Households that cook every day need one appliance that keeps a week's food cold and a month's food frozen. It has to fit the opening that an older kitchen already has. This is a free-standing refrigerator with a short freezer on top and a tall fresh-food space below, each behind its own door hinged on the right. Children, tall people and wheelchair users all open it. Nobody should have to defrost it or empty water from it. One person rolls it into place, levels it and plugs it in.

The kitchen opening is 762 mm wide, with a wall cupboard 1,780 mm above the floor. The counter beside it is 650 mm deep, and 30 mm stays free behind the appliance. Rooms are at 16 to 32 °C and may be damp. It must satisfy UL 60335-2-24. Our charging lines and service workshops handle R-134a.

We are a general appliance factory. We work sheet metal, plastics, foam and tube, and we weld, coat and assemble. The usual trade suppliers offer castings, extrusions, rubber, glass, machined parts, wire goods, electrical controls and refrigeration components.

| Item | Target or limit |
|---|---|
| Volume | 100,000 a year |
| Factory cost | at most $320 |
| Gross volume | at least 420 litres, a quarter of it freezer |
| Temperatures in a 32 °C room | 5 °C and -18 °C; no dew outside |
| Depth, handles included | at most 880 mm |
| Mass, empty | at most 100 kg |
| Door opening | at least 105°, each door alone; vegetable drawers come out |
| Pull to open | at most 67 N |
| Finger room behind handles | at least 30 mm |
| Load | at least 150 N a shelf, 60 N a door bin |
| Stability | stands with both doors open and bins full |
| Supply | 115 V, 60 Hz, earthed; at most 350 W running |

---

**What the brief comes down to**

Dimensions are in mm: x from the cabinet's middle, y back from its front face, z up from the floor.

1. **Envelope.** The cabinet is 754 wide, which leaves 4 a side. Its roof is at 1,714 and the hinge cover ends at 1,732. The body is 620 deep and the doors stand in front of it, so they open clear of the counter.

2. **Loads.** A lower door of about 10 kg with three full bins weighs about 300 N. The freezer door with two weighs about 180 N. I add 200 N to either for a person leaning on it.

**Where the cold is made and shared**

3. **One coil, one compressor.** A coil for each space would control temperature better, but needs a second evaporator and a valve. The cost limit decides for one finned coil behind the freezer's back grille. A fan blows its air into the freezer, and a butterfly damper sends part through two ducts to the fresh-food space. Two more ducts return it.

4. **Condenser under the floor.** A bare grid on the back would need no fan. In this opening, though, only 30 stays free behind the cabinet and 4 at each side, so little air would reach it. I put three flat mats of 4.8 steel tube in a tunnel 68 high. With wires over only the middle 120 of each mat, tube and wires would give about 0.21 + 0.24 = 0.45 m². At 22 W/m²K, 300 W would then need about 30 K over the room, which is high in a hot kitchen. So each face of a mat has 73 wires, which cover 360: 0.21 + 0.71 = 0.92 m² needs about 15 K over the air, which itself warms by at least 7 K at 130 m³/h. A fan draws air in at the front grille and blows it out at the back. The compressor stands behind the tunnel, under a step in the fresh-food floor that costs about 19 litres (152 × 193 × 638).

5. **Foam against litres.** Fresh-food side walls have at least 46 of foam and the freezer roof about 58 at the front, where it is thinnest. With foam at 0.022 W/mK, leakage is about 0.022 × 3.0 × 27 / 0.05 = 36 W below and 0.022 × 1.5 × 50 / 0.06 = 28 W above. A 140 W compressor should cover that; its capacity curve has to confirm it. Another 10 on each side wall would cost about 15 litres.

**Getting rid of ice and dew**

6. **Timed defrost.** A cam timer switches either the compressor and fans or a 270 W heater. Running both would take over 430 W and break the 350 W limit. Timer and thermostat also need no circuit board, which serves the cost.

7. **Water.** The heater's lowest pass lies over an aluminium trough whose floor falls about 16 to a central outlet. An aluminium probe carries heat into the drain. A hose leads to a tray in the warm machine bay, which holds about 1.8 litres before it overflows. Whether it dries as fast as it fills in damp rooms has to be tested; if not, the discharge tube must dip into it.

8. **Dew between the doors.** A 4 W foil heater sticks behind the steel bar between the openings.

**Doors that let the drawers out**

9. **120° swing.** At 90° the lowest door bin reaches x = 221, in the way of the right drawer, whose edge is at 282. At 120° it clears the drawer by about 14. A die-cast zinc stop under each door meets its hinge there.

10. **Hinges.** The doors turn on 8 mm pins in moulded sockets. The lower hinge is 6 mm S355. With the levelling foot clear of the floor, its bolt row sees 500 × 113 / (56.8 × 6² / 6) = 166 MPa on average. The centre hinge is 3 mm S355, with 380 × 53.5 / (84 × 3² / 6) = 161 MPa averaged across its bolt row. The pin stands near one end of that row, so the peak is higher and has to be tested. The centre and upper hinges shift 1.5 each way to line up the doors.

11. **Handles for every height.** An aluminium tube, 25 × 1.5, runs nearly the whole height of each door. The freezer's starts at z = 1,207; whether children and seated people can open it has to be tried. A 67 N pull at the middle of the long one gives 67 × 1,081 / 4 / 614 = 29 MPa.

12. **One door section, two lengths.** Both skins are 0.5 steel of the same profile, so one set of rolls makes both. A drawn pan would need a large press tool for each door. One cap moulding fits all four door ends.

**Walls, shelves and bins**

13. **Foam makes the structure.** The sides, top and back are 0.6 steel, bonded by polyurethane to thin ABS liners. Sheet of 0.9 would add about 9 kg and break the mass limit.

14. **Shelves.** Toughened glass, 590 × 400 × 4, lies in HIPS frames on ledges formed in the liner. If it spans from side to side, a central 150 N gives 150 × 576 / 4 / 1,067 = 20 MPa, against about 120 for toughened glass. The freezer has a welded wire rack. Clear polystyrene bins hang on lugs glued to the door liners.

**How the pieces are made at 100,000 a year**

- Side panels, back and door skins: cut from coil and, all but the flat back, roll-formed; one thickness, holes clear of bends.
- Other panels, rails and hinges: stamped and, where not flat, bent with an inner radius of one thickness. Hinge pins are cold-headed.
- Liners: vacuum-formed ABS; draft, large radii, no undercuts.
- Caps, grilles, boxes, bins and drawers: injection-moulded; even walls, draft. Live controls sit in flame-retardant ABS.
- Foam: poured between the skins in a fixture.
- Gaskets: extruded TPE, mitred and welded into frames.
- Handle brackets and stops: die-cast zinc. Handle tubes: extruded and sawn.
- Coil and condenser: bent tube, brazed to fins or welded to wires.
- Bought: compressor, fans, controls, heaters, lamp, glass, magnet strip, drier, hose, cord, feet, rollers, printed label and fasteners.

**Order of assembly**

1. Weld the sides, top, bottom, rails and centre bar into a shell; coat it.
2. Stick on the foil heater. Insert the liners from behind; lay ducts, hose, refrigerant lines and wires.
3. Rivet on the back and pour the foam.
4. Build condenser, compressor and tray on the base pan; lift it in; add lower hinge, feet and rollers.
5. Fit trough and coil. Crimp the aluminium-to-copper joints, braze the others, evacuate and charge.
6. Fit fan grille, machine cover and control box; test.
7. Add shelves, drawers and base grille.
8. Build and foam the doors; add gaskets, handles, stops and the lower door's label.
9. Hang the lower door, centre hinge, freezer door and upper hinge in turn; line up and tighten.

**Check against the brief**

| Target | Verdict |
|---|---|
| Opening | Met: 754 wide, 1,732 high. At 120° the door's corner stays about 21 in front of the cabinet face |
| Depth | Met: about 793, from handle bracket to cord bushing |
| Volume | Met: about 335 + 130 = 465 litres, 28% freezer |
| Temperatures, dew | To be tested, also at 16 °C: there the fresh-food thermostat may stop the compressor before the freezer is cold, and the damper must close further |
| Mass | To be weighed; estimate 92.5 kg |
| Door opening, drawers | Met: 120°, separate stops |
| Pull | To be tested; estimate 37 N |
| Finger room | Met: 33.5 at the caps, 36 elsewhere |
| Moving in | Four 50 kg rollers carry it and the front feet screw down 12; one person's push has to be measured |
| Shelf, bin | Glass meets 150 N; frames, ledges, wire rack, bins, glued lugs and hinge mountings to be tested |
| Stability | To be tested on the feet; estimate 211 Nm overturning against 258 Nm restoring. On the rollers it would fall forward |
| Supply | Met: 115 V, earthed, about 280 W in defrost |
| Standard, refrigerant | UL 60335-2-24 to be tested; the circuit is built for R-134a |
| Cost | Not costed; suppliers' prices are needed before release. One coil, the timer, shared door rolls and common caps serve it |

**Weak spots**

- Where the drain hose runs down the back wall only 16 + 18 = 34 of foam remains. The door recesses have 54.7, which is thin for the freezer.
- The stability figure needs the front feet screwed down. On its rollers the cabinet tips about a line 88 further back, and by these figures it would fall forward with both doors open and full. The feet and hinge plate leave the rollers no room further forward, and the brief has it levelled before use. A yellow label, 150 × 60, inside the lower door above its highest bin says to screw the front feet down before filling the door bins, and to empty the bins before raising the feet again. Instructions, not yet written, must repeat it. The hazard stays open until the buyer says whether a warning is enough or an anti-tip bracket must be added.
- A wall close beside the hinges stops the doors short of 120° and can keep the right drawer in. Whether kitchens have one there is a question for the buyer.

design.py (build123d, millimetres) builds the pieces and their assembly, and ends with product, the parts list, where each made piece names the folder of its shop programs. Its other words: bodies: what moves as one, the first standing still; joins: how the copies of a body hold; joints: a tree, each at 0 in the pose drawn; after: joints that move first; holds_by: the pair that keeps a setting, or hand, or load; lifts_off: kept on by its weight, or free to be pulled out; flexible: thin and springy; stops: copies that meet at the end of a range; followers: pushed along until they touch; cables: drawn only; order: each copy with the way it comes from, and how far; show: about six seconds of the product at work; set: formed after fitting; comes_out: pulls right out; beside: lies by the product; carries: the load of its use; yearly: how many are made in a year; spec: the ratings, loads, sizes and flows of such a product. Part 1 of 3:

FILE: design.py
"""Top-freezer refrigerator with fan cooling and timed defrost, 115 V."""
import math
from functools import cache

from build123d import *


# Cabinet: its origin lies on the floor, under the middle of its front face
X, D, H, Z0 = 377, 620, 1714, 32  # half width, depth, top, lower edge
SHEET, FRONT_FLANGE, REAR_FLANGE, TOP_FLANGE, TUCK = 0.6, 37, 20, 38, 14
REAR, RIVET_ZS, RIVET_XS, RIVET_HOLE = D + SHEET, (273, 673, 1073, 1473), (-300, 0, 300), 4.1  # the back panel's face and its rivets
MULLION, CHANNEL_Z, CHANNEL_T, CHANNEL_DEPTH, CHANNEL_TAB, FOIL = (1154, 1240), (1171, 1223), 2, 30, 90, 0.8
TUNNEL_Z, SILL_Z, BAY_Y, BAY_Z = 100, 140, 420, 250  # condenser tunnel and machine bay
RAIL_T, PAN_T, COVER_T, DRAWN = 2, 1.2, 0.8, 0.85  # three sheets, and the collar of a drawn screw hole
PAN_Z, PAN_FLANGE = Z0 - PAN_T, 318  # the pan's rear flange passes between the base rails
FOOT_X, FOOT_Y, FOOT_BOLTS, ROLLER_YS, ROLLER_PITCH = 356, 22, ((332, 58), (356, 58)), (110, D - 110), 54
DRAFT = 1.2  # floors and ledges lie level: the liners are drawn tilted by this angle
FRESH = (329, 150, 1146, 565)  # half width, floor, ceiling, depth
FREEZER = (312, 1248, 1654, 545)
LINER = {FRESH: 0.9, FREEZER: 1.6}  # mean wall after forming: the foam carries it
FOAM_FRONT, DIMPLE = SHEET + LINER[FREEZER], 4.2
STEP_Y, STEP_Z = 372, 302  # the fresh-food floor rises over the machine bay
LEDGE_ZS, RACK_Z, LEDGE, LEDGE_Y = (395, 570, 745, 920), 1440, {FRESH: (32, 10.5), FREEZER: (26, 7)}, 85
SHELF_ZS = LEDGE_ZS[:1] + LEDGE_ZS[2:]  # with the second ledge free, 2 litre bottles stand on the lowest shelf
SHELF_Y, SHELF_H, SHELF_WALL, GLASS = (96, 544), 14, 3, (590, 400, 4)
RACK_X, RACK_Y, RACK_ROD, RACK_WIRE, RACK_PITCH = 295, (90, 405), 8, 3.5, 34

# Doors
LOWER_DOOR, UPPER_DOOR = (105, 1084, 62), (1205, 505, 78)  # lower edge, height, inset of the liner's dyke
DOOR_BACK, DOOR_EDGE, DOOR_FRONT, FACET = -12, -92, -104, 40
CAP_H, CAP_WALL, CAP_FLOOR, CAP_LIP, SKIN, SKIN_INSET, SKIN_FLANGE = 24, 2, 2.5, 9, 0.5, 2.3, 361
DOOR_LINER, RIM_X, DYKE_X, DYKE_H, RECESS_X, RECESS = 1.5, 366, 300, 54, 264, 33
GASKET_X, GASKET_INSET, GROOVE, MAGNET = 352, 23, (8, 9), (9.6, 3.2, 7.8)
PIN_SEAT, SOCKET_D, SPACER = 8.1, 8.5, 4  # a pin's seat, its socket in a cap, the spacer that leaves the lower door 3 of end float
PIN_X, PIN_Y, PIN_D, PIN_L, COLLAR, WASHER, STOP_T, SWING = 357, -55, 8, 18, 1.5, 1.6, 3, 120
LEAF_DROP, NOSE, HINGE_T, LOWER_HINGE_T, LOWER_HINGE_W = COLLAR + WASHER + STOP_T, 12, 3, 6, 70
STOP_HEAD, STOP_TAIL_X, BACKING, RISER_Y = 5.6, 207, (74, 18, 5), -9.5
CENTRE_LEAF, LOWER_LEAF = UPPER_DOOR[0] - LEAF_DROP, LOWER_DOOR[0] - LEAF_DROP
CENTRE_BOLT, UPPER_BOLT, BOLT_PITCH, COVER_SCREW = (305, 1210), (350, 45), 25, (352, 92)
HINGE_HOLE, BOLT_WASHER = 8, (5.3, 15, 2)  # round their M5 bolts the centre and upper hinges shift 1.5 each way, to set the doors
HANDLE_X, HANDLE_Y, HANDLE_D, HANDLE_WALL, BRACKET_W, BRACKET_T, BRACKET_NOSE, BOSS_YS = 332, -150, 25, 1.5, 30, 5, 10, (-50, -80)
BADGE, BADGE_AT = (92, 48, 2), (272, 1600)
TIP_LABEL, TIP_LABEL_Z = (150, 60, 0.2), 1025  # in the lower door's recess, above its highest bin: feet down before the bins are filled
LOWER_BINS, UPPER_BINS, LUG_Y = (200, 540, 850), (168, 304), 11  # full-width bins on glued lugs
GRILLE_TOP, GRILLE_LOW, LOBE_LOW, SLOT_END, SLOT_H, SLOT_ZS, RIB_PITCH, RIB = 92, 24, 11, 270, 9, (41, 59, 77), 128, 4
GRILLE_LEDGE, GRILLE_SCREWS = 89, ((-240, -12), (240, -12))

# Moulded tubs: width, depth, corner radius, height
WALL, PILOT, CLEAR, BOSS_D, BOSS_H = 2.5, 3.3, 4.5, 8.4, 13
BIN, FREEZER_BIN, CRISPER, TRAY = (508, 124, 14, 80), (508, 100, 14, 45), (270, 260, 20, 222), (330, 160, 14, 45)
BOX, SHIELD, HINGE_COVER, LUG = (300, 200, 16, 60), (140, 84, 10, 14), (44, 180, 16, 18), (40, 14, 4, 10)
PLENUM, TOWER, POCKET = (536, 376, 8, 88), (140, 368, 8, 42), (50, 88, 8, 46)  # each is cut off at the freezer's floor
CRISPER_X, CRISPER_Y, TRAY_AT, TRAY_SCREW, OVERFLOW, PLENUM_Z = 147, 231, (-70, 530), (-20, 530), (-120, 490), 1416
GUIDE, GUIDE_L, SKID = (20, 4), 260, 5  # a strip on the floor guides each crisper

# Cooling circuit, all of it
EVAP_Y, EVAP_Z, EVAP_X, EVAP_D, EVAP_PITCH, PASSES, STUB_X, HEATER_Y = 512, 1380, 221, 6, 38, 5, 240, 484
TAIL_Y, JOINT_Y, SOCKET = 465, 503, 10  # the coil's tails loop forward, so that its joints stand free for the crimping tool
FIN_T, FIN_PITCH, FINS, FIN_Y, FIN_H, END_PLATE = 0.3, 8, 46, (467, 543), 170, 1
EVAP_ZS = [EVAP_Z + EVAP_PITCH * (k - PASSES // 2) for k in range(PASSES)]
FIN_X = ((FINS - 1) * FIN_PITCH + FIN_T) / 2
LOW_PASS, HOOK = EVAP_Z - (FIN_H + EVAP_D) / 2, 10  # the heater's lowest pass lies against the fins' lower edge, in hooks that reach so far below it
TROUGH_X, TROUGH_Y, TROUGH_RIM, TROUGH_T, DRAIN_Z, FALL = 256, (461, FREEZER[3]), (1284, 1298), 0.8, 1259, 17
COND_X, COND_Y, COND_ZS, COND_D, COND_PITCH, COND_PASSES, COND_WIRE, COND_WIRE_PITCH = 198, 75, (88, 66, 44), 4.8, 33, 10, 1.6, 5
FOLD, WIRE_END = 42, 12  # how far the tube's bare folds and the wires reach beyond a layer's outer passes
LANE_X, DAM = 222, (228, 150, 400)  # the condenser's outlet; inner face, front and back of the blocks that duct the air through it
COMPRESSOR, POT, MOUNTS, DISCHARGE_Z, SUCTION_STUB = (206, 520), (88, 64), (82.5, 50.8), 120, (272, 580, 170)  # feet on the trade's 165 x 101.6
SLEEVE, MOUNT_WASHER = (6.4, 11, 27), (6.4, 20, 1.5)  # bore, outside, height
LINE_Y, LOOP_Z, DRIER_AT, DRIER_L, SUCTION_D, CAPILLARY_D, LINE_SEAL = 600, 85, (85, 475, 180), 90, 8, 2, (50, 40, 6)
HOSE_D, HOSE_AT, DRAIN_Y, CUFF = 20, (-75, 594), 503, (32, 2)
SPIGOT_D, SPIGOT_L, SPIGOT_R, OUTLET_D = 18.4, 10, 2, 14  # the trough's spigot stretches the hose's bore of 18; its root and nose are rounded
DUCT_XS, DUCT_Y, DUCT_D, DUCT_LOW, DUCT_TOPS = (30, 165), 437, 32, 1116, (1254, 1290)  # a pair of supply ducts, a pair of return ducts
DAMPER_Z, DAMPER_D, DAMPER_RING, VANE, DAMPER_TURN, TOWER_SCREW_ZS = 1370, 36, 2, (64, 2.4), 90, (1305, 1452)
SHROUD_R, SHROUD_T, TIP_GAP = 42, 2.5, 1  # an arc round each tip of the vane, off centre: the gap widens from this to 8 as the knob opens
FAN, FAN_T, FAN_PITCH, FAN_CLEAR, EVAP_FAN_Z, COND_FAN_Z = 120, 38, 105, 6, 1536, 145
BAFFLE_Z, INLET_Z, HEAT_SHIELD = 1472, 1298, (210, 1314, 1465)
HARNESS_X, HARNESS_Y, HARNESS_Z, HARNESS_D = -120, 590, 1540, 16
LEAD_HOLES, LEAD_HOLE_D = ((205, 1436), (-215, 1322)), 8  # the defrost leads leave the foam beside the coil, one pair at each end of the heater
COVER_Z, COVER_SCREWS = 58, [(x, z) for x in (-285, 285) for z in (67, 239)]
BLOCK_AT, EARTH_AT, CORD_AT = (-280, 550), (-255, 595), (-300, 46)
# In the control box, which hangs under the sloping ceiling
BOX_Y, BOX_WELLS, EAR = 150, ((-125, 60), (125, 60)), 1.5
THERMOSTAT, TIMER, SWITCH, SPLICE = (0, -55, 28), (92, -35, 36), (-110, -80, 18), (-75, -12, 30)  # x, y, half the pitch of its screws
HOLDER, WINDOW = (72, 50), (-15, 50)
BAY_WALL, BAY_GAP, BULB_NOTCH = 3, 5, 21  # the wall round the lamp: its root, its gap to the ceiling, its notch at the holder
DECK = WALL + BOSS_H - BOX[3]

CUT, KEEP, UP, DOWN, BACK, FRONT, RIGHT, LEFT = Mode.SUBTRACT, Mode.INTERSECT, (0, 0, 1), (0, 0, -1), (0, 1, 0), (0, -1, 0), (1, 0, 0), (-1, 0, 0)
SIDES, SLOPE = (-1, 1), math.tan(math.radians(DRAFT))


def box(x0, x1, y0, y1, z0, z1, mode=Mode.ADD):
    with Locations(((x0 + x1) / 2, (y0 + y1) / 2, (z0 + z1) / 2)):
        Box(abs(x1 - x0), abs(y1 - y0), abs(z1 - z0), mode=mode)


def rod(at, way, d, length, mode=Mode.ADD, draft=0):
    """A round feature from a point along a direction, narrowing by its draft."""
    plane, less = Plane(at, z_dir=way), length * math.tan(math.radians(draft))
    add(Solid.make_cone(d / 2, d / 2 - less, length, plane) if draft else Solid.make_cylinder(d / 2, length, plane), mode=mode)


def path(points, radii, closed=False):
    """Straights through the points, with an arc of the given radius at each corner."""
    points, edges, ends = [Vector(p) for p in points], [], []
    for k, (p, r) in enumerate(zip(points, radii)):
        if r and (closed or 0 < k < len(points) - 1):
            a, b = (points[k - 1] - p).normalized(), (points[(k + 1) % len(points)] - p).normalized()
            reach = r / math.tan(math.acos(a.dot(b)) / 2)
            ends.append((p + a * reach, p + b * reach, -a))
        else:
            ends.append((p, p, None))
    for (start, end, heading), following in zip(ends, ends[1:] + [ends[0] if closed else None]):
        if heading:
            edges.append(Edge.make_tangent_arc(start, heading, end))
        if following and (following[0] - end).length > 1e-6:
            edges.append(Edge.make_line(end, following[0]))
    return Wire(edges)


def section(axis, corners, at=0):
    """A face across an axis, from corners (u, v) or (u, v, radius)."""
    points = [{"x": (at, u, v), "y": (u, at, v), "z": (u, v, at)}[axis] for u, v, *_ in corners]
    return Face(path(points, [c[2] if len(c) > 2 else 0 for c in corners], closed=True))


def prism(axis, corners, low, high, mode=Mode.ADD):
    extrude(section(axis, corners, low), high - low, dir={"x": RIGHT, "y": BACK, "z": UP}[axis], mode=mode)


def shifted(corners, by, closed=False):
    """The corners of a line that runs parallel, to the left."""
    points, out = [Vector(c[0], c[1]) for c in corners], []
    for k, (p, c) in enumerate(zip(points, corners)):
        a, b = p - points[k - 1], points[(k + 1) % len(points)] - p
        a, b = (a if closed or k else b).normalized(), (b if closed or k < len(points) - 1 else a).normalized()
        q = p + Vector(-a.Y - b.Y, a.X + b.X) * (by / (1 + a.dot(b)))
        out.append((q.X, q.Y, c[2] - by * math.copysign(1, a.cross(b).Z) if len(c) > 2 and c[2] else 0))
    return out


def fold(axis, corners, t, low, high):
    """Bent sheet: one face follows the corners, and the metal lies to their left."""
    prism(axis, [*corners, *shifted(corners, t)[::-1]], low, high)


def mirrored(half):
    return [*half, *((-u, *rest) for u, *rest in half[::-1])]


def pipe(points, r, d, wall=0):
    line = path(points, r if isinstance(r, list) else [r] * len(points))
    with BuildPart() as part:
        with BuildSketch(Plane(points[0], z_dir=Vector(points[1]) - Vector(points[0]))):
            Circle(d / 2)
            if wall:
                Circle(d / 2 - wall, mode=CUT)
        sweep(path=line)
    return part.part


def tub(size, inset=0, draft=1.5, edge=4):
    """The solid of a tub that hangs from its rim at z = 0."""
    w, d, r, h = size
    with BuildPart() as part:
        with BuildSketch():
            RectangleRounded(w - 2 * inset, d - 2 * inset, r - inset)
        extrude(amount=inset - h, taper=draft)
        fillet(part.faces().sort_by(Axis.Z)[0].edges(), edge - inset)
    return part.part


def shell(size, wall=WALL, **shape):
    add(tub(size, **shape))
    add(tub(size, wall, **shape), mode=CUT)


def boss(x, y, floor):
    rod((x, y, floor - 0.5), UP, BOSS_D, BOSS_H + 0.5, draft=0.6)
    rod((x, y, floor + BOSS_H), DOWN, PILOT, BOSS_H, CUT, draft=0.6)


def well(x, y, size, d=20, short=0):
    """A screw well that rises from a tub's floor to its rim, or stops short of it."""
    rod((x, y, -size[3]), UP, d + 2 * WALL, size[3] - short, draft=1.5)
    rod((x, y, -size[3]), UP, d, size[3] - short - WALL, CUT, draft=1.5)
    rod((x, y, -short), DOWN, CLEAR, WALL, CUT)


def turned(*corners):
    with BuildPart() as part:
        revolve(section("y", corners), Axis.Z)
    return part.part


def ring(bore, outside, height):
    return turned((bore / 2, 0), (outside / 2, 0), (outside / 2, height), (bore / 2, height))


def facing(at, way):
    return Location(Plane(at, z_dir=way))


# Places that several pieces share
BOX_AT = Pos(0, 0, FRESH[2]) * Rot(-math.degrees(math.atan(2 * SLOPE)), 0, 0) * Pos(0, BOX_Y, 0)
PLENUM_AT = Pos(0, FREEZER[3], PLENUM_Z) * Rot(-90, 0, 0)
PLENUM_WELLS = [(s * 200, -130) for s in SIDES]
TOWER_AT = PLENUM_AT * Pos(0, 0, -PLENUM[3])
DAMPER_AT = TOWER_AT * Pos(0, PLENUM_Z - DAMPER_Z, -TOWER[3])
SUPPLIES, RETURNS = ([(s * x, DUCT_Y) for s in SIDES] for x in DUCT_XS)
TROUGH_SCREWS = [(s * 205, TROUGH_RIM[1] - 7) for s in SIDES]
WALL_SCREWS = [*((x, PLENUM_Z - y) for x, y in PLENUM_WELLS), *((s * STUB_X, EVAP_Z) for s in SIDES), *TROUGH_SCREWS]
BACK_HOLES = [(STUB_X, EVAP_ZS[-1], SUCTION_D + 0.5), (-STUB_X, EVAP_ZS[0], CAPILLARY_D + 0.5)]
RIVETS = [*((s * (X - REAR_FLANGE / 2), z) for s in SIDES for z in RIVET_ZS), *((x, H - REAR_FLANGE / 2) for x in RIVET_XS)]
ANCHORS = [facing((x, FREEZER[3] + LINER[FREEZER], z), BACK) for x, z in WALL_SCREWS] + [BOX_AT * Pos(x, y, LINER[FRESH]) for x, y in BOX_WELLS]
HINGE_PLATES = [Pos(*UPPER_BOLT, H - SHEET - BACKING[2]) * Rot(0, 0, 90), Pos(CENTRE_BOLT[0], SHEET + CHANNEL_T, CENTRE_BOLT[1]) * Rot(-90, 0, 0)]
UPPER_BOLTS = [(UPPER_BOLT[0], UPPER_BOLT[1] + k * BOLT_PITCH) for k in (-1, 0, 1)]
CENTRE_BOLTS = [(CENTRE_BOLT[0] + s * BOLT_PITCH, CENTRE_BOLT[1]) for s in SIDES]
ROLLER_SCREWS = [(FOOT_X, y + s * ROLLER_PITCH / 2) for y in ROLLER_YS for s in SIDES]
COMPRESSOR_SCREWS = [(COMPRESSOR[0] + a * MOUNTS[0], COMPRESSOR[1] + b * MOUNTS[1]) for a in SIDES for b in SIDES]
FAN_SCREWS = [(a * FAN_PITCH / 2, b * FAN_PITCH / 2) for a in SIDES for b in SIDES]
BLOCK_SCREWS = [(BLOCK_AT[0] + s * SPLICE[2], BLOCK_AT[1]) for s in SIDES]
BOX_SCREWS = [(x + s * half, y) for x, y, half in (THERMOSTAT, TIMER, SWITCH, SPLICE) for s in SIDES] + [(HOLDER[0], HOLDER[1] + s * 20) for s in SIDES]
SHIELD_SCREWS = [(WINDOW[0] + s * 45, WINDOW[1] - SHIELD[1] / 2 - 9) for s in SIDES]
CEILING_HOLE = (BOX_AT * Pos(-15, -15, 0)).position


# Cabinet shell
@cache
def make_side_panel():
    with BuildPart() as part:
        fold("z", [(X - FRONT_FLANGE, 0), (X, 0, 2 * SHEET), (X, D, 2 * SHEET), (X - REAR_FLANGE, D)], SHEET, Z0, H)
        for z in RIVET_ZS:
            rod((X - REAR_FLANGE / 2, D, z), FRONT, RIVET_HOLE, SHEET, CUT)
    return part.part


@cache
def make_top_panel():
    inner, r = X - SHEET, 2 * SHEET
    with BuildPart() as part:
        fold("x", [(D, H - REAR_FLANGE), (D, H, r), (0, H, r), (0, H - TOP_FLANGE)], SHEET, FRONT_FLANGE - X + 0.3, X - FRONT_FLANGE - 0.3)
        fold("y", [(inner, H - TUCK), (inner, H, r), (-inner, H, r), (-inner, H - TUCK)], SHEET, 2.5, D - 2.5)
        for x, y in [*UPPER_BOLTS, COVER_SCREW]:
            rod((x, y, H), DOWN, 5.5, SHEET, CUT)
        for x in RIVET_XS:
            rod((x, D, H - REAR_FLANGE / 2), FRONT, RIVET_HOLE, SHEET, CUT)
    return part.part


@cache
def make_back_panel():
    """Closes the shell over the liners and the buried lines; the machine cover's screws clamp its lower edge."""
    with BuildPart() as part:
        prism("y", mirrored([(X - 2, BAY_Z - REAR_FLANGE), (X - 2, H - 2)]), D, REAR)
        for (x, z), d in [*((p, RIVET_HOLE) for p in RIVETS), *((p, 6) for p in COVER_SCREWS[1::2])]:
            rod((x, D, z), BACK, d, SHEET, CUT)
    return part.part


@cache
def make_bottom_panel():
    r, tab = 2 * SHEET, X - FRONT_FLANGE - 0.3
    with BuildPart() as part:
        fold("x", [(2.5, TUNNEL_Z), (BAY_Y, TUNNEL_Z, r), (BAY_Y, BAY_Z, SHEET), (D - 2.5, BAY_Z)], SHEET, SHEET - X, X - SHEET)
        fold("x", [(0, SILL_Z), (0, TUNNEL_Z, r), (2.5, TUNNEL_Z)], SHEET, -tab, tab)
        fold("x", [(D - 2.5, BAY_Z), (D - SHEET, BAY_Z, SHEET), (D - SHEET, BAY_Z - REAR_FLANGE)], SHEET, -tab, tab)
        for x, z in COVER_SCREWS[1::2]:
            rod((x, D, z), FRONT, PILOT + SHEET, SHEET + DRAWN)
            rod((x, D, z), FRONT, PILOT, SHEET + DRAWN, CUT)
        rod((HARNESS_X, HARNESS_Y, BAY_Z), UP, HARNESS_D, SHEET, CUT)
        rod((*HOSE_AT, BAY_Z), UP, HOSE_D + 1, SHEET, CUT)
        prism("z", [(STUB_X + u, *rest) for u, *rest in mirrored([(14, LINE_Y - 12, 6), (14, REAR)])], BAY_Z - REAR_FLANGE, BAY_Z + SHEET, CUT)  # 8 clear of the lines
        rod((0, HARNESS_Y, BAY_Z), UP, 20, SHEET, CUT)  # the foam is shot in here
    return part.part


@cache
def make_mullion():
    with BuildPart() as part:
        prism("y", mirrored([(X - FRONT_FLANGE - 0.3, z, 1) for z in MULLION]), 0, SHEET)
        for x, z in CENTRE_BOLTS:
            rod((x, 0, z), BACK, 5.5, SHEET, CUT)
    return part.part


def make_mullion_channel():
    """Carries the centre hinge; a tab at each end is welded to a side panel."""
    (low, high), t, end = CHANNEL_Z, CHANNEL_T, X - SHEET
    with BuildPart() as part:
        fold("x", [(CHANNEL_DEPTH, high), (SHEET, high, 2 * t), (SHEET, low, 2 * t), (CHANNEL_DEPTH, low)], t, 6 - end, end - 6)
        fold("z", [(-end, CHANNEL_TAB), (-end, SHEET, 2 * t), (end, SHEET, 2 * t), (end, CHANNEL_TAB)], t, low + 5, high - 5)
        for x, z in CENTRE_BOLTS:
            rod((x, SHEET, z), BACK, 5.5, t, CUT)
    return part.part


def make_base_rail():
    """Alike at both ends, so that one rail serves both sides."""
    x = X - SHEET
    with BuildPart() as part:
        fold("y", [(x - 56, Z0), (x, Z0, 2 * RAIL_T), (x, TUNNEL_Z, 2 * RAIL_T), (x - 20, TUNNEL_Z)], RAIL_T, 3, D - 3)
        for (x, y), d in [((FOOT_X, FOOT_Y), 9), *((p, 8.7) for p in FOOT_BOLTS), *((p, PILOT) for p in ROLLER_SCREWS[:2])]:
            for end in (y, D - y):
                rod((x, end, Z0), UP, d, RAIL_T, CUT)
    return part.part

def make_base_pan():
    r = 2 * PAN_T
    with BuildPart() as part:
        fold("x", [(-22, GRILLE_LEDGE - PAN_T), (0, GRILLE_LEDGE - PAN_T, PAN_T), (0, PAN_Z, r), (5, PAN_Z)], PAN_T, -290, 290)
        fold("x", [(D - 5, PAN_Z), (REAR, PAN_Z, r), (REAR, 76)], PAN_T, -PAN_FLANGE, PAN_FLANGE)
        prism("z", mirrored([(X - 2, 5, 4), (X - 2, D - 5, 4)]), PAN_Z, Z0)
        for s in SIDES:
            prism("y", [(s * 10, 41, 5), (s * 272, 41, 5), (s * 272, 80, 5), (s * 10, 80, 5)], 0, PAN_T, CUT)  # air inlet
            for (x, y), d in [((FOOT_X, FOOT_Y), 9), *((p, 6.6) for p in FOOT_BOLTS), *((p, CLEAR) for p in ROLLER_SCREWS)]:
                rod((s * x, y, PAN_Z), UP, d, PAN_T, CUT)
        for (x, y), d in [*((p, 8.7) for p in COMPRESSOR_SCREWS), (EARTH_AT, 5.4), (OVERFLOW, 14), *((p, PILOT) for p in (*BLOCK_SCREWS, TRAY_SCREW))]:  # clinch nuts M6 and M4
            rod((x, y, PAN_Z), UP, d, PAN_T, CUT)
        for x, y in GRILLE_SCREWS:
            rod((x, y, GRILLE_LEDGE), DOWN, PILOT, PAN_T, CUT)
        for (x, z), d in [*((p, PILOT) for p in COVER_SCREWS[::2]), (CORD_AT, 14)]:
            rod((x, REAR, z), FRONT, d, PAN_T, CUT)
    return part.part

def make_machine_cover():
    with BuildPart() as part:
        prism("y", mirrored([(PAN_FLANGE - 4, COVER_Z, 4), (PAN_FLANGE - 4, Z0 + 2, 4), (X - 5, Z0 + 2, 4), (X - 5, BAY_Z, 4)]), REAR, REAR + COVER_T)
        with BuildSketch(Plane.XZ.offset(-REAR)):
            for z in range(-50, 51, 10):  # outlet, too narrow for a finger
                with Locations((0, COND_FAN_Z + z)):
                    RectangleRounded(2 * round(math.sqrt(56**2 - z**2)), 7, 2)
            with Locations(*COVER_SCREWS):
                Circle(CLEAR / 2)
            with Locations(*((x, COND_FAN_Z + z) for x, z in FAN_SCREWS)):
                Circle(FAN_CLEAR / 2)
        extrude(amount=-COVER_T, mode=CUT)
    return part.part


@cache
def make_hinge_plate():
    with BuildPart() as part:
        with BuildSketch():
            RectangleRounded(*BACKING[:2], 3)
            with GridLocations(BOLT_PITCH, 0, 3, 1):
                Circle(2.5, mode=CUT)  # M5
        extrude(amount=BACKING[2])
    return part.part


def make_screw_anchor():
    with BuildPart() as part:
        rod((0, 0, 0), UP, 24, 2)
        rod((0, 0, 0), UP, BOSS_D, BOSS_H + 2, draft=1)
        rod((0, 0, 0), UP, PILOT, BOSS_H, CUT, draft=0.6)
    return part.part


# Liners and insulation
@cache
def room(size, ledges, out):
    """A compartment's room with the air in front of it, grown by out."""
    (half, floor, ceiling, depth), (reach, root) = size, LEDGE[size]
    wall = lambda y: half - y * SLOPE
    low = [(STEP_Y, floor, 26), (STEP_Y, STEP_Z, 30), (depth, STEP_Z, 21)] if size == FRESH else [(depth, floor, 21)]
    with BuildPart() as part:
        prism("x", shifted([(-5, floor), *low, (depth, ceiling - 2 * SLOPE * depth, 21), (-5, ceiling + 10 * SLOPE)], -out), -X, X)
        prism("z", mirrored([(wall(y) + out, y) for y in (-10, D)]), 0, H, KEEP)
        flanks = [f for f in part.faces() if abs(f.normal_at().X) > 0.9]
        fillet([e for f in flanks for e in f.edges() if e.center().Y > 0], 15 + out)
        for z in ledges:
            with BuildPart(mode=Mode.PRIVATE) as ledge:
                prism("x", shifted([(D, z), (LEDGE_Y, z, 14), (LEDGE_Y, z - 30, 14), (D, z - 30 - 2 * SLOPE * (D - LEDGE_Y))], out), 0, X)
                prism("z", mirrored([(wall(y) - reach + out, y) for y in (0, D + 5)]), 0, H, CUT)
                fillet([e for e in ledge.faces().sort_by(Axis.X)[0].edges() if e.center().Y < D - 5], 10 - out)
            before = part.part
            add([ledge.part, ledge.part.mirror(Plane.YZ)], mode=CUT)
            fillet(list(new_edges(before, ledge.part, ledge.part.mirror(Plane.YZ), combined=part.part)), root + out)
        box(-X - 200, X + 200, -20, SHEET + out, floor - 200, ceiling + 200)
        fillet(part.faces().filter_by(Plane.XZ).filter_by_position(Axis.Y, 0, 5)[0].inner_wires()[0].edges(), 10 - out)
        if size == FRESH:  # a dimple in each upper corner centres the liner in the shell's opening
            with Locations(*((s * (X - FRONT_FLANGE - DIMPLE), DIMPLE - 1.4, MULLION[0] - DIMPLE) for s in SIDES)):
                Sphere(DIMPLE - out, mode=CUT)
    return part.part


ON_TOOL = Rot(DRAFT, 0, 0)
FRESH_RIM, FREEZER_RIM = (SILL_Z - 15, MULLION[0] + 14), (MULLION[1] - 14, H - TOP_FLANGE + 14)
FRESH_HOLES = [*((Pos(x, y, FRESH[2] - 2 * SLOPE * y), DUCT_D + 0.3) for x, y in SUPPLIES + RETURNS), (Pos(CEILING_HOLE), HARNESS_D), *((BOX_AT * Pos(x, y, 0), CLEAR) for x, y in BOX_WELLS)]
FREEZER_HOLES = [*((facing((x, y, FREEZER[1]), DOWN), DUCT_D + 0.3) for x, y in SUPPLIES + RETURNS), (facing((0, DRAIN_Y, FREEZER[1]), DOWN), HOSE_D + 0.5),
                 *((facing((x, FREEZER[3], z), BACK), d) for x, z, d in [*BACK_HOLES, (HARNESS_X, HARNESS_Z, HARNESS_D), *((*p, LEAD_HOLE_D) for p in LEAD_HOLES), *((*p, CLEAR) for p in WALL_SCREWS)])]


def make_liner(size, ledges, rim, holes):
    """Stands as it comes off the tool, tilted by the draft."""
    with BuildPart() as part:
        add(ON_TOOL * room(size, ledges, LINER[size]))
        add(ON_TOOL * room(size, ledges, 0), mode=CUT)
        box(REAR_FLANGE + 2 - X, X - REAR_FLANGE - 2, -50, D, *rim, KEEP)  # passes between the shell's rear flanges
        add([ON_TOOL * place * Pos(0, 0, -3) * Solid.make_cylinder(d / 2, 8) for place, d in holes], mode=CUT)
    return part.part


def make_cabinet_foam():
    front, along, across = FOAM_FRONT, BACKING[0] / 2, BACKING[1] / 2
    with BuildPart() as part:
        prism("x", [(front, TUNNEL_Z + SHEET), (BAY_Y - SHEET, TUNNEL_Z + SHEET, 1), (BAY_Y - SHEET, BAY_Z + SHEET), (D, BAY_Z + SHEET), (D, H - SHEET), (front, H - SHEET)], SHEET - X, X - SHEET)
        for size, ledges in ((FRESH, LEDGE_ZS), (FREEZER, (RACK_Z,))):
            add(room(size, ledges, LINER[size]), mode=CUT)
        box(-X, X, 0, SHEET + CHANNEL_T + FOIL, *CHANNEL_Z, CUT)  # the mullion channel with its heater
        for z in (CHANNEL_Z[0], CHANNEL_Z[1] - CHANNEL_T):
            box(SHEET + 6 - X, X - SHEET - 6, 0, CHANNEL_DEPTH, z, z + CHANNEL_T, CUT)
        box(-X, X, D - SHEET, D, H - REAR_FLANGE, H, CUT)  # the panels' flanges
        for s in SIDES:
            box(s * (X - SHEET - CHANNEL_T), s * X, 0, CHANNEL_TAB, CHANNEL_Z[0] + 5, CHANNEL_Z[1] - 5, CUT)
            prism("y", [(s * X, H), (s * X, H - TUCK), (s * (X - 2 * SHEET), H - TUCK), (s * (X - 2 * SHEET), H - SHEET, 1), (s * (X - 3), H - SHEET), (s * (X - 3), H)], 0, D, CUT)
            box(s * (X - REAR_FLANGE), s * X, D - SHEET, D, 0, H, CUT)
        box(UPPER_BOLT[0] - across, UPPER_BOLT[0] + across, 0, UPPER_BOLT[1] + along, H - SHEET - BACKING[2], H, CUT)
        box(CENTRE_BOLT[0] - along, CENTRE_BOLT[0] + along, 0, SHEET + CHANNEL_T + BACKING[2], CENTRE_BOLT[1] - across, CENTRE_BOLT[1] + across, CUT)
        box(STUB_X - LINE_SEAL[0] / 2, STUB_X + LINE_SEAL[0] / 2, D - LINE_SEAL[1], D, BAY_Z, BAY_Z + SHEET + LINE_SEAL[2], CUT)
        rod((HARNESS_X, HARNESS_Y, BAY_Z), UP, HARNESS_D + 2, 2.6, CUT)
        for x, y in [*UPPER_BOLTS, COVER_SCREW]:
            rod((x, y, H), DOWN, 6, 13, CUT)
        for x, z in CENTRE_BOLTS:
            rod((x, 0, z), BACK, 6, 13, CUT)
        for x, z in RIVETS:
            rod((x, D, z), FRONT, 6, 7, CUT)
        for place in ANCHORS:
            add([place * Solid.make_cylinder(12, 2), place * Solid.make_cylinder(BOSS_D / 2, BOSS_H + 2)], mode=CUT)
        for x, y in SUPPLIES + RETURNS:
            rod((x, y, DUCT_LOW), UP, DUCT_D, FREEZER[1] - DUCT_LOW, CUT)
        for points, r, d, _ in (SUCTION_PATH, CAPILLARY_PATH, HOSE_PATH):
            add(pipe(points, r, d - 0.46), mode=CUT)
    return part.part


def make_air_duct(top):
    return ring(DUCT_D - 4, DUCT_D, top - DUCT_LOW)


def make_line_seal():
    """Closes the notch by which the lines leave the foam."""
    w, d, t = LINE_SEAL
    with BuildPart() as part:
        box(-w / 2, w / 2, -d / 2, d / 2, 0, t)
        for x, line in ((0, SUCTION_D), (EXCHANGER_X - STUB_X, CAPILLARY_D)):
            rod((x, 0, 0), UP, line - 0.2, t, CUT)
    return part.part


# Hinges
def leaf(width):
    """A hinge leaf from above: full width at the cabinet, round about the pin."""
    right = PIN_X + NOSE
    return [(right, D), (right - width, D), (right - width, -19, 4), (PIN_X - NOSE, PIN_Y + 8, 10), (PIN_X - NOSE, PIN_Y - NOSE, NOSE), (right, PIN_Y - NOSE, NOSE)]


def make_upper_hinge():
    right, back = PIN_X + NOSE, COVER_SCREW[1] + 9
    with BuildPart() as part:
        prism("z", [(right, back, 4), (right - 32, back, 4), *leaf(32)[2:]], H, H + HINGE_T)
        for (x, y), d in [((PIN_X, PIN_Y), PIN_SEAT), (COVER_SCREW, 4), *((p, HINGE_HOLE) for p in UPPER_BOLTS)]:  # M4 for the cover
            rod((x, y, H), UP, d, HINGE_T, CUT)
    return part.part


def make_centre_hinge():
    low, top = CENTRE_LEAF - HINGE_T, CENTRE_BOLT[1] + 8.5
    with BuildPart() as part:
        fold("x", [(PIN_Y - 20, low), (0, low, 2 * HINGE_T), (0, top)], HINGE_T, 0, X)
        prism("z", leaf(100), low, top, KEEP)
        rod((PIN_X, PIN_Y, low), UP, PIN_SEAT, HINGE_T, CUT)
        for x, z in CENTRE_BOLTS:
            rod((x, 0, z), FRONT, HINGE_HOLE, HINGE_T, CUT)
    return part.part


def foot_holes(side):
    for (x, y), d in [((FOOT_X, FOOT_Y), 8), *((p, 6.6) for p in FOOT_BOLTS)]:  # M8 for the foot
        rod((side * x, y, PAN_Z), DOWN, d, LOWER_HINGE_T, CUT)


def make_lower_hinge():
    t = LOWER_HINGE_T
    with BuildPart() as part:
        fold("x", [(PIN_Y - 20, LOWER_LEAF - t), (RISER_Y, LOWER_LEAF - t, t), (RISER_Y, PAN_Z - t, 2 * t), (72, PAN_Z - t)], t, 0, X)
        prism("z", leaf(LOWER_HINGE_W), 0, LOWER_LEAF, KEEP)
        rod((PIN_X, PIN_Y, LOWER_LEAF), DOWN, PIN_SEAT, t, CUT)
        foot_holes(1)
    return part.part


def make_foot_plate():
    with BuildPart() as part:
        prism("z", [(x + 26 - NOSE - PIN_X, y, 4) for x, y in mirrored([(26, 4), (26, 72)])], PAN_Z - LOWER_HINGE_T, PAN_Z)
        foot_holes(-1)
    return part.part


def pin_profile(tail):
    r = PIN_D / 2
    return [(0, -tail), (r - 0.8, -tail), (r, 0.8 - tail), (r, 0), (r + 2, 0), (r + 2, COLLAR), (r, COLLAR), (r, COLLAR + PIN_L - 1), (r - 1, COLLAR + PIN_L), (0, COLLAR + PIN_L)]


PIN_TAIL, CENTRE_PIN_TAIL = HINGE_T, 24


def make_hinge_pin(tail=PIN_TAIL):
    with BuildPart() as part:
        revolve(section("y", pin_profile(tail)), Axis.Z)
    return part.part


HINGE_COVER_AT = Pos(COVER_SCREW[0], 18, H) * Rot(0, 180, 0)


def make_hinge_cover():
    with BuildPart() as part:
        shell(HINGE_COVER, 2, draft=3, edge=6)
        well(0, COVER_SCREW[1] - HINGE_COVER_AT.position.Y, HINGE_COVER, 11, HINGE_T)
    return part.part


STOP_SCREWS = [(x - PIN_X, BOSS_YS[1] - PIN_Y) for x in (HANDLE_X, STOP_TAIL_X)]


def make_door_stop():
    """Lies round the pin under the door; its lug meets the hinge leaf's edge at full swing, and its tail passes the torque to the door."""
    (near, y), (far, _) = STOP_SCREWS
    with BuildPart() as part:
        with BuildSketch():
            add(section("z", [(12, 12, 10), (near, 12, 20), (far - 9, y + 8, 7), (far - 9, y - 9, 7), (19.6, y - 9, 2), (19.6, -10, 6)]))
        extrude(amount=-STOP_HEAD, taper=2)
        prism("y", [(far - 20, -STOP_T), (near + 8, -STOP_T, 1.5), (near + 11, -STOP_HEAD - 1), (far - 20, -STOP_HEAD - 1)], -50, 50, CUT)
        with BuildSketch(Plane.XY.offset(1 - STOP_T).rotated((0, 0, -SWING))):
            with Locations((NOSE + 3 - 0.1, 20)):
                RectangleRounded(6, 16, 1)
        extrude(amount=-8, taper=1)
        fillet(part.faces().filter_by(Plane.XY).filter_by_position(Axis.Z, -STOP_HEAD - 0.1, -STOP_HEAD + 0.1)[0].inner_wires()[0].edges(), 0.4)
        rod((0, 0, -STOP_HEAD), UP, 17.2, STOP_HEAD - STOP_T, CUT, draft=2)  # room for the washer
        rod((0, 0, 0), DOWN, PIN_D + 0.5, STOP_T, CUT, draft=2)
        for at in STOP_SCREWS:
            rod((*at, 0), DOWN, CLEAR + 0.3, STOP_T, CUT, draft=2)
    return part.part


# Doors: each piece stands on the door's lower face
RIM_BACK = DOOR_BACK - DOOR_LINER
CAP_BACK = RIM_BACK + CAP_WALL + 0.5
DOOR_PLAN = [(-X, CAP_BACK, 3.5), (-X, DOOR_EDGE, 6), (FACET - X, DOOR_FRONT, 80), (X - FACET, DOOR_FRONT, 80), (X, DOOR_EDGE, 6), (X, CAP_BACK, 3.5)]
SKIN_PLAN = [(-SKIN_FLANGE, RIM_BACK), (SKIN_INSET - X, RIM_BACK, 3 * SKIN), *shifted(DOOR_PLAN, SKIN_INSET, True)[1:-1], (X - SKIN_INSET, RIM_BACK, 3 * SKIN), (SKIN_FLANGE, RIM_BACK)]
CAP_BOSSES = [(s * x, y, d, h) for s in SIDES for x, y, d, h in [(PIN_X, PIN_Y, PIN_D + 5.5, 20), (STOP_TAIL_X, BOSS_YS[1], BOSS_D, 16), *((HANDLE_X, y, BOSS_D, 16) for y in BOSS_YS)]]


def cap_body(inset):
    with BuildPart() as part:
        extrude(section("z", shifted(DOOR_PLAN, inset, True), CAP_H), CAP_H - (CAP_FLOOR if inset else 0), dir=DOWN, taper=0.6)
        if not inset:
            fillet(part.faces().sort_by(Axis.Z)[0].edges(), 2)
    return part.part


def make_door_cap():
    """Alike at both ends: one moulding serves above and below."""
    with BuildPart() as part:
        add(cap_body(0))
        add(cap_body(CAP_WALL), mode=CUT)
        prism("y", mirrored([(RIM_X + 0.3, CAP_LIP), (RIM_X + 1, CAP_H)]), CAP_BACK - 4, 0, CUT)
        for x, y, d, h in CAP_BOSSES:
            rod((x, y, 1), UP, d, h - 1, draft=0.6)
            rod((x, y, 0), UP, PILOT if d == BOSS_D else SOCKET_D, h - 2, CUT, draft=0.55)
    return part.part


def make_door_skin(door):
    with BuildPart() as part:
        fold("z", SKIN_PLAN, SKIN, CAP_FLOOR, door[1] - CAP_FLOOR)
    return part.part


@cache
def dykes(door, inset):
    """All that lies behind the door liner's face, less inset; z points into the cabinet."""
    half, lean = door[1] / 2 - door[2], math.tan(math.radians(3))
    top, crest = DYKE_H - inset, DYKE_X - RECESS_X - (DYKE_H + RECESS) * lean
    with BuildPart() as part:
        box(-X - 20, X + 20, -door[1] / 2 - 20, door[1] / 2 + 20, -100, -inset)
        with BuildSketch(Plane.XY.offset(-inset)):
            RectangleRounded(2 * (DYKE_X - inset), 2 * (half - inset), 58 - inset)
        extrude(amount=DYKE_H, taper=3)
        with BuildSketch(Plane.XY.offset(top)):
            RectangleRounded(2 * (DYKE_X - crest + inset), 2 * (half - crest + inset), 58 - crest + inset)
        extrude(amount=-DYKE_H - RECESS, taper=3, mode=CUT)
        flats = part.faces().filter_by(Plane.XY).sort_by(Axis.Z)
        fillet([*flats[1].edges(), *flats[2].inner_wires()[0].edges()], 11 + inset)
        fillet(part.faces().sort_by(Axis.Z)[-1].edges(), 11 - inset)
        wall = 1.12 * inset  # an allowance on the free side of the gasket's groove
        with BuildPart(mode=CUT) as groove:
            for side, mode in ((1, Mode.ADD), (-1, CUT)):
                with BuildSketch():
                    more = side * (GROOVE[0] + 2 * wall)
                    RectangleRounded(2 * GASKET_X + more, door[1] - 2 * GASKET_INSET + more, 4.5 + wall if side > 0 else 8 - wall)
                extrude(amount=-GROOVE[1] - wall, taper=3 * side, mode=mode)
            fillet(groove.faces().sort_by(Axis.Z)[0].edges(), 3.5 + wall)
        if inset:
            mouth = part.faces().filter_by(Plane.XY).filter_by_position(Axis.Z, -inset - 0.1, -inset + 0.1).sort_by(SortBy.AREA)
            outer = max(mouth, key=lambda f: f.bounding_box().size.X)
            inner = min(mouth, key=lambda f: f.bounding_box().size.X)
            fillet([*outer.inner_wires()[0].edges(), *inner.outer_wire().edges()], 2 if door == LOWER_DOOR else 0.9)
    return part.part


def liner_at(door):
    return Pos(0, DOOR_BACK, door[1] / 2) * Rot(-90, 0, 0)


def lug_at(side, z):
    """A lug with its floor against the dyke's inner face and its top at z."""
    x = RECESS_X + (LUG_Y - DOOR_BACK + RECESS) * math.tan(math.radians(3))
    return Pos(side * x, LUG_Y, z - LUG[1] / 2) * Rot(0, 0, -3 * side) * Location(Plane((-side * LUG[3], 0, 0), x_dir=BACK, z_dir=(-side, 0, 0)))


def make_door_liner(door):
    with BuildPart() as part:
        add(liner_at(door) * dykes(door, 0))
        add(liner_at(door) * dykes(door, DOOR_LINER), mode=CUT)
        box(-RIM_X, RIM_X, DOOR_FRONT, D, CAP_LIP + 0.2, door[1] - CAP_LIP - 0.2, KEEP)
    return part.part


def make_door_foam(door):
    inside = shifted(SKIN_PLAN, SKIN)
    with BuildPart() as part:
        add(liner_at(door) * dykes(door, DOOR_LINER))
        prism("z", [*inside, (SKIN_FLANGE, D), (-SKIN_FLANGE, D)], CAP_FLOOR, door[1] - CAP_FLOOR, KEEP)
        for x, y, d, h in CAP_BOSSES:
            rod((x, y, 0), UP, d, h, CUT)
            rod((x, y, door[1]), DOWN, d, h, CUT)
    return part.part


DART = [(1.2, -8), (2.3, -7), (4.4, -5.8), (4.4, -5.2), (2.3, -6.1), (2.3, -5.1), (4.5, -4), (4.5, -3.4), (2.3, -4.2), (2.3, 0)]  # two swept-back fins a side, each bent in 0.7 by the walls of a groove without undercut

GASKET_OUTLINE = mirrored([*DART, (9, 0), (9, 1.2), (6.8, 1.8), (8.6, 4.2), (5.8, 7.2), (5.8, 8.6), (8.6, 12.9), (8.1, 13.2), (5.8, 9.9), (5.8, 12)])
GASKET_HOLLOWS = [mirrored([(5.2, 1.2), (7.3, 4.2), (4.8, 6.8)]), mirrored([(MAGNET[0] / 2, MAGNET[2]), (MAGNET[0] / 2, MAGNET[2] + MAGNET[1])]), mirrored([(0.8, -5.5), (1.2, -1)])]
GASKET_WIDE, GASKET_LONG, GASKET_SHORT = 2 * GASKET_X, LOWER_DOOR[1] - 2 * GASKET_INSET, UPPER_DOOR[1] - 2 * GASKET_INSET


def make_gasket(length):
    with BuildPart() as part:
        prism("x", GASKET_OUTLINE, -length, length)
        for hollow in GASKET_HOLLOWS:
            prism("x", hollow, -length, length, CUT)
        prism("z", mirrored([(length / 2 - 10, -10), (length / 2 + 10, 10)]), -10, 20, KEEP)
    return part.part


def make_magnet_strip(length):
    with BuildPart() as part:
        prism("x", GASKET_HOLLOWS[1], 6 - length / 2, length / 2 - 6)
    return part.part

def make_handle_bracket():
    half, root = BRACKET_W / 2, DOOR_FRONT - 1
    with BuildPart() as part:
        extrude(section("z", mirrored([(half + 0.2, HANDLE_Y - half - 0.2, half + 0.2), (half + 0.2, -38, 3)]), -BRACKET_T), BRACKET_T + BRACKET_NOSE, dir=UP, taper=1)
        prism("x", [(0, 0), (root, 0), (HANDLE_Y + half, BRACKET_NOSE), (0, 2 * BRACKET_NOSE)], -BRACKET_W, BRACKET_W, CUT)
        rod((0, HANDLE_Y, BRACKET_NOSE), DOWN, HANDLE_D + 0.9, BRACKET_NOSE, CUT, draft=2)
        with BuildPart(mode=CUT):  # cored from the far side
            extrude(section("z", mirrored([(half - 2.5, HANDLE_Y + half + 0.5, 2), (half - 2.5, root - 5, 2)]), -BRACKET_T), BRACKET_T + BRACKET_NOSE, dir=UP, taper=2)
            prism("x", [(root, -3), (HANDLE_Y + half, BRACKET_NOSE - 3), (HANDLE_Y, 2 * BRACKET_NOSE), (root, 2 * BRACKET_NOSE)], -BRACKET_W, BRACKET_W, CUT)
        for y in (*BOSS_YS, HANDLE_Y):
            rod((0, y, -BRACKET_T), UP, CLEAR + 0.2, BRACKET_T, CUT, draft=2)
            rod((0, y, -BRACKET_T), UP, 8.2, 2, CUT, draft=45)
    return part.part


HOLDER_FLANGE, HOLDER_H = 1.5, 16


def make_tube_holder():
    bore = HANDLE_D / 2 - HANDLE_WALL + 0.04
    with BuildPart() as part:
        revolve(section("y", [(PILOT / 2, 0), (HANDLE_D / 2, 0), (HANDLE_D / 2 - 0.05, HOLDER_FLANGE), (bore, HOLDER_FLANGE), (bore, 4.4), (bore - 0.15, HOLDER_H - 1.5), (bore - 0.7, HOLDER_H), (bore - 1.8, HOLDER_H), (bore - 2.1, 2), (4.2, 2), (3.9, HOLDER_H), (PILOT / 2 - 0.17, HOLDER_H)]), Axis.Z)
    return part.part


def make_handle_tube(door):
    with BuildPart() as part:
        with BuildSketch():
            Circle(HANDLE_D / 2)
            Circle(HANDLE_D / 2 - HANDLE_WALL, mode=CUT)
        extrude(amount=door[1] - 2 * HOLDER_FLANGE)
    return part.part


def make_badge():
    w, h, t = BADGE
    with BuildPart() as part:
        prism("z", [(-w / 2, -h / 2, h / 2), (w / 2, -h / 2, 5), (w / 2, h / 2, 5), (-w / 2, h / 2, h / 2)], 0, t)
        fillet(part.faces().sort_by(Axis.Z)[-1].edges(), 1)
    return part.part


def make_tip_label():
    w, h, t = TIP_LABEL
    with BuildPart() as part:
        prism("y", mirrored([(w / 2, -h / 2, 4), (w / 2, h / 2, 4)]), 0, t)
    return part.part


def make_bin_lug():
    with BuildPart() as part:
        shell(LUG, 1.8, draft=0.6, edge=2.2)
    return part.part


def bin_y(size):
    return DOOR_BACK - RECESS + 2 + size[1] / 2


def make_door_bin(size):
    """Each end has a hood that drops over its lug."""
    end, half = size[0] / 2, LUG[0] / 2 + 1
    hood = [(LUG_Y - bin_y(size) + y, z) for y, z in mirrored([(half + 2.5, 0), (half + 2.3, -14), (half + 0.2, -14), (half, -WALL)])]
    with BuildPart() as part:
        shell(size)
        for s in SIDES:
            prism("x", hood, *sorted((s * (end - 2), s * (end + 9))))
    return part.part


# Base grille
def grille_body(inset, lift=0):
    plan = [(-X, -1), (1.5 - X, DOOR_EDGE, 8), *DOOR_PLAN[2:4], (X - 1.5, DOOR_EDGE, 8), (X, -1)]
    lobes = mirrored([(X + 10, -50), (X + 10, LOBE_LOW + 6), (X - 55, LOBE_LOW - 1, 200), (SLOT_END, GRILLE_LOW, 20)])
    with BuildPart() as part:
        prism("z", [(x, -1 if y > -2 else y, r) for x, y, r in shifted(plan, inset)], 0, GRILLE_TOP + 5)
        prism("x", [(0, GRILLE_TOP - inset), (-120, GRILLE_TOP - inset - 2.2), (-120, 200), (0, 200)], -X, X, CUT)
        fillet([e for e in part.faces().sort_by(Axis.Z)[-1].edges() if e.center().Y < -2], 3 - inset)
        extrude(Pos(0, 0, lift) * section("y", lobes, DOOR_FRONT - 1), 120, dir=(0, 1, -0.011), mode=CUT)
    return part.part


def make_base_grille():
    last = 2 * RIB_PITCH + RIB / 2
    with BuildPart() as part:
        add(grille_body(0))
        add(grille_body(WALL, -5), mode=CUT)
        with BuildSketch(Plane.XZ.offset(-DOOR_FRONT)):
            with Locations(*((0, z) for z in SLOT_ZS)):
                with GridLocations(RIB_PITCH, 0, 4, 1):
                    Rectangle(RIB_PITCH - RIB, SLOT_H)
        extrude(amount=-WALL, mode=CUT)
        for s, z in ((s, z) for s in SIDES for z in SLOT_ZS):  # beyond the last rib each slot runs out into the face
            prism("z", [(s * last, DOOR_FRONT), (s * last, DOOR_FRONT + 1.5), (s * SLOT_END, DOOR_FRONT)], z - SLOT_H / 2, z + SLOT_H / 2, CUT)
        prism("z", [(PIN_X + NOSE + u, *rest) for u, *rest in ((-LOWER_HINGE_W - 3, 0), (-LOWER_HINGE_W - 2, -17, 2), (2, -17, 2), (3, 0))], GRILLE_LEDGE - 2, GRILLE_TOP, CUT)  # clears the hinge
        for x, y in GRILLE_SCREWS:
            prism("z", [(x + u, v) for u, v in mirrored([(8, y - 7), (7.7, -1)])], GRILLE_LEDGE, GRILLE_TOP)
            prism("z", [(x - 2.6, 0), (x - 2.3, y - 2.3, 2), (x + 2.3, y - 2.3, 2), (x + 2.6, 0)], GRILLE_LEDGE, GRILLE_TOP + 1, CUT)
    return part.part


# Shelves and drawers
SHELF_PLAN = mirrored([(FRESH[0] - y * SLOPE - 11, y, 12) for y in SHELF_Y])
GLASS_Y = sum(SHELF_Y) / 2


def shelf_body(inset):
    with BuildPart() as part:
        extrude(section("z", shifted(SHELF_PLAN, inset, True)), SHELF_H - inset, dir=UP, taper=1.5)
        fillet(part.faces().sort_by(Axis.Z)[-1].edges(), 4 - inset)
    return part.part


def make_shelf_frame():
    w, d, t = GLASS
    with BuildPart() as part:
        add(shelf_body(0))
        add(shelf_body(SHELF_WALL), mode=CUT)
        for more, low, mode in ((8, SHELF_H - t - SHELF_WALL, Mode.ADD), (2, SHELF_H - t, CUT), (-14, 0, CUT)):  # rebate for the pane
            with BuildSketch(Plane.XY.offset(SHELF_H)):
                with Locations((0, GLASS_Y)):
                    RectangleRounded(w + more, d + more, 6)
            extrude(amount=low - SHELF_H, taper=2, mode=mode)
    return part.part


def make_glass():
    with BuildPart() as part:
        with BuildSketch():
            RectangleRounded(*GLASS[:2], 6)
        extrude(amount=GLASS[2])
    return part.part


def make_crisper():
    front = -CRISPER[1] / 2
    with BuildPart() as part:
        shell(CRISPER, edge=12)
        prism("x", [(front + 2, 0), (front - 15, 0), (front - 14.7, -16), (front - 12.9, -16), (front - 12.5, -WALL, 1.5), (front + 2, -WALL)], -110, 110)  # finger pull
        for x in (-100, -GUIDE[0] / 2 - 1.3, GUIDE[0] / 2 + 1.3, 100):  # skids; the inner two run beside the guide
            prism("y", [(x + u, z - CRISPER[3]) for u, z in mirrored([(1, 1), (0.9, -SKID)])], -GUIDE_L / 2 + 25, GUIDE_L / 2 - 25)
    return part.part


def make_crisper_guide():
    with BuildPart() as part:
        box(-GUIDE[0] / 2, GUIDE[0] / 2, -GUIDE_L / 2, GUIDE_L / 2, 0, GUIDE[1])
    return part.part


RACK_PATH = [(RACK_X, sum(RACK_Y) / 2 + 0.1, 0), (RACK_X, RACK_Y[1], 0), (-RACK_X, RACK_Y[1], 0), (-RACK_X, RACK_Y[0], 0), (RACK_X, RACK_Y[0], 0), (RACK_X, sum(RACK_Y) / 2 - 0.1, 0)], 12, RACK_ROD  # its ends meet on the ledge
RACK_WIRE_PATH = [(0, RACK_Y[0] - 3, 0), (0, RACK_Y[1] + 3, 0)], 0, RACK_WIRE


# Cooling circuit: points of each tube, bend radius, diameter, wall; it has no accumulator
def tail(side, z):
    return [(side * x, y, z) for x, y in ((STUB_X - EVAP_PITCH, EVAP_Y), (STUB_X - EVAP_PITCH, TAIL_Y), (STUB_X, TAIL_Y), (STUB_X, JOINT_Y - 1))]


def serpentine(x, passes):
    """The corners between passes (y, z), the first pair at x."""
    return [((-1) ** k * x, *p) for k in range(len(passes) - 1) for p in passes[k : k + 2]]


EVAP_PATH = [*tail(-1, EVAP_ZS[0])[::-1], *serpentine(EVAP_X, [(EVAP_Y, z) for z in EVAP_ZS]), *tail(1, EVAP_ZS[-1])], EVAP_PITCH / 2, EVAP_D, 0.75
HEATER_ZS = [z + EVAP_PITCH / 2 for z in EVAP_ZS[:-1]]
HEATER_PASSES = [(EVAP_Y, LOW_PASS), *((HEATER_Y, z) for z in HEATER_ZS)]  # the first runs under the coil, over the drain trough
HEATER_PATH = [(-EVAP_X, *HEATER_PASSES[0]), *serpentine(EVAP_X, HEATER_PASSES), (EVAP_X, *HEATER_PASSES[-1])], EVAP_PITCH / 2, EVAP_D
COND_YS, COND_R = [COND_Y + COND_PITCH * k for k in range(COND_PASSES)], (COND_ZS[0] - COND_ZS[1]) / 2
COND_LAYERS = [serpentine(-COND_X, [(y, z) for y in COND_YS[:: 1 if k % 2 else -1]]) for k, z in enumerate(COND_ZS)]  # three flat mats that fill the tunnel
COND_FOLDS = [[(COND_X, y + way * reach, z) for reach, z in ((0, upper), (FOLD, upper), (FOLD, lower), (COND_R + 10, lower), (0, lower))]
              for y, way, upper, lower in zip((COND_YS[0], COND_YS[-1]), SIDES, COND_ZS, COND_ZS[1:])]  # from mat to mat; the fourth point is the joint
DISCHARGE_X, DROP_X, RISE_Y = COMPRESSOR[0] - POT[0] - 25, 40, BAY_Y + 20
COND_IN = [(DISCHARGE_X + SOCKET, COMPRESSOR[1], DISCHARGE_Z), (DROP_X, COMPRESSOR[1], DISCHARGE_Z), (DROP_X, RISE_Y, DISCHARGE_Z), (DROP_X, RISE_Y, COND_ZS[0]), (COND_X, RISE_Y, COND_ZS[0]), (COND_X, COND_YS[-1], COND_ZS[0])]
COND_OUT = [(LANE_X, COND_YS[0], COND_ZS[-1]), (LANE_X, RISE_Y, COND_ZS[-1]), (LANE_X, RISE_Y, DRIER_AT[2]), (DRIER_AT[0], RISE_Y, DRIER_AT[2]), (DRIER_AT[0], DRIER_AT[1] + SOCKET, DRIER_AT[2])]
LAY, BANK = (COND_D + COND_WIRE) / 2 - 0.03, 73  # a bank of straight wires lies on each face of a mat, and none crosses a fold
COND_WIRE_PATH = [(0, COND_YS[0] - WIRE_END, 0), (0, COND_YS[-1] + WIRE_END, 0)], 0, COND_WIRE
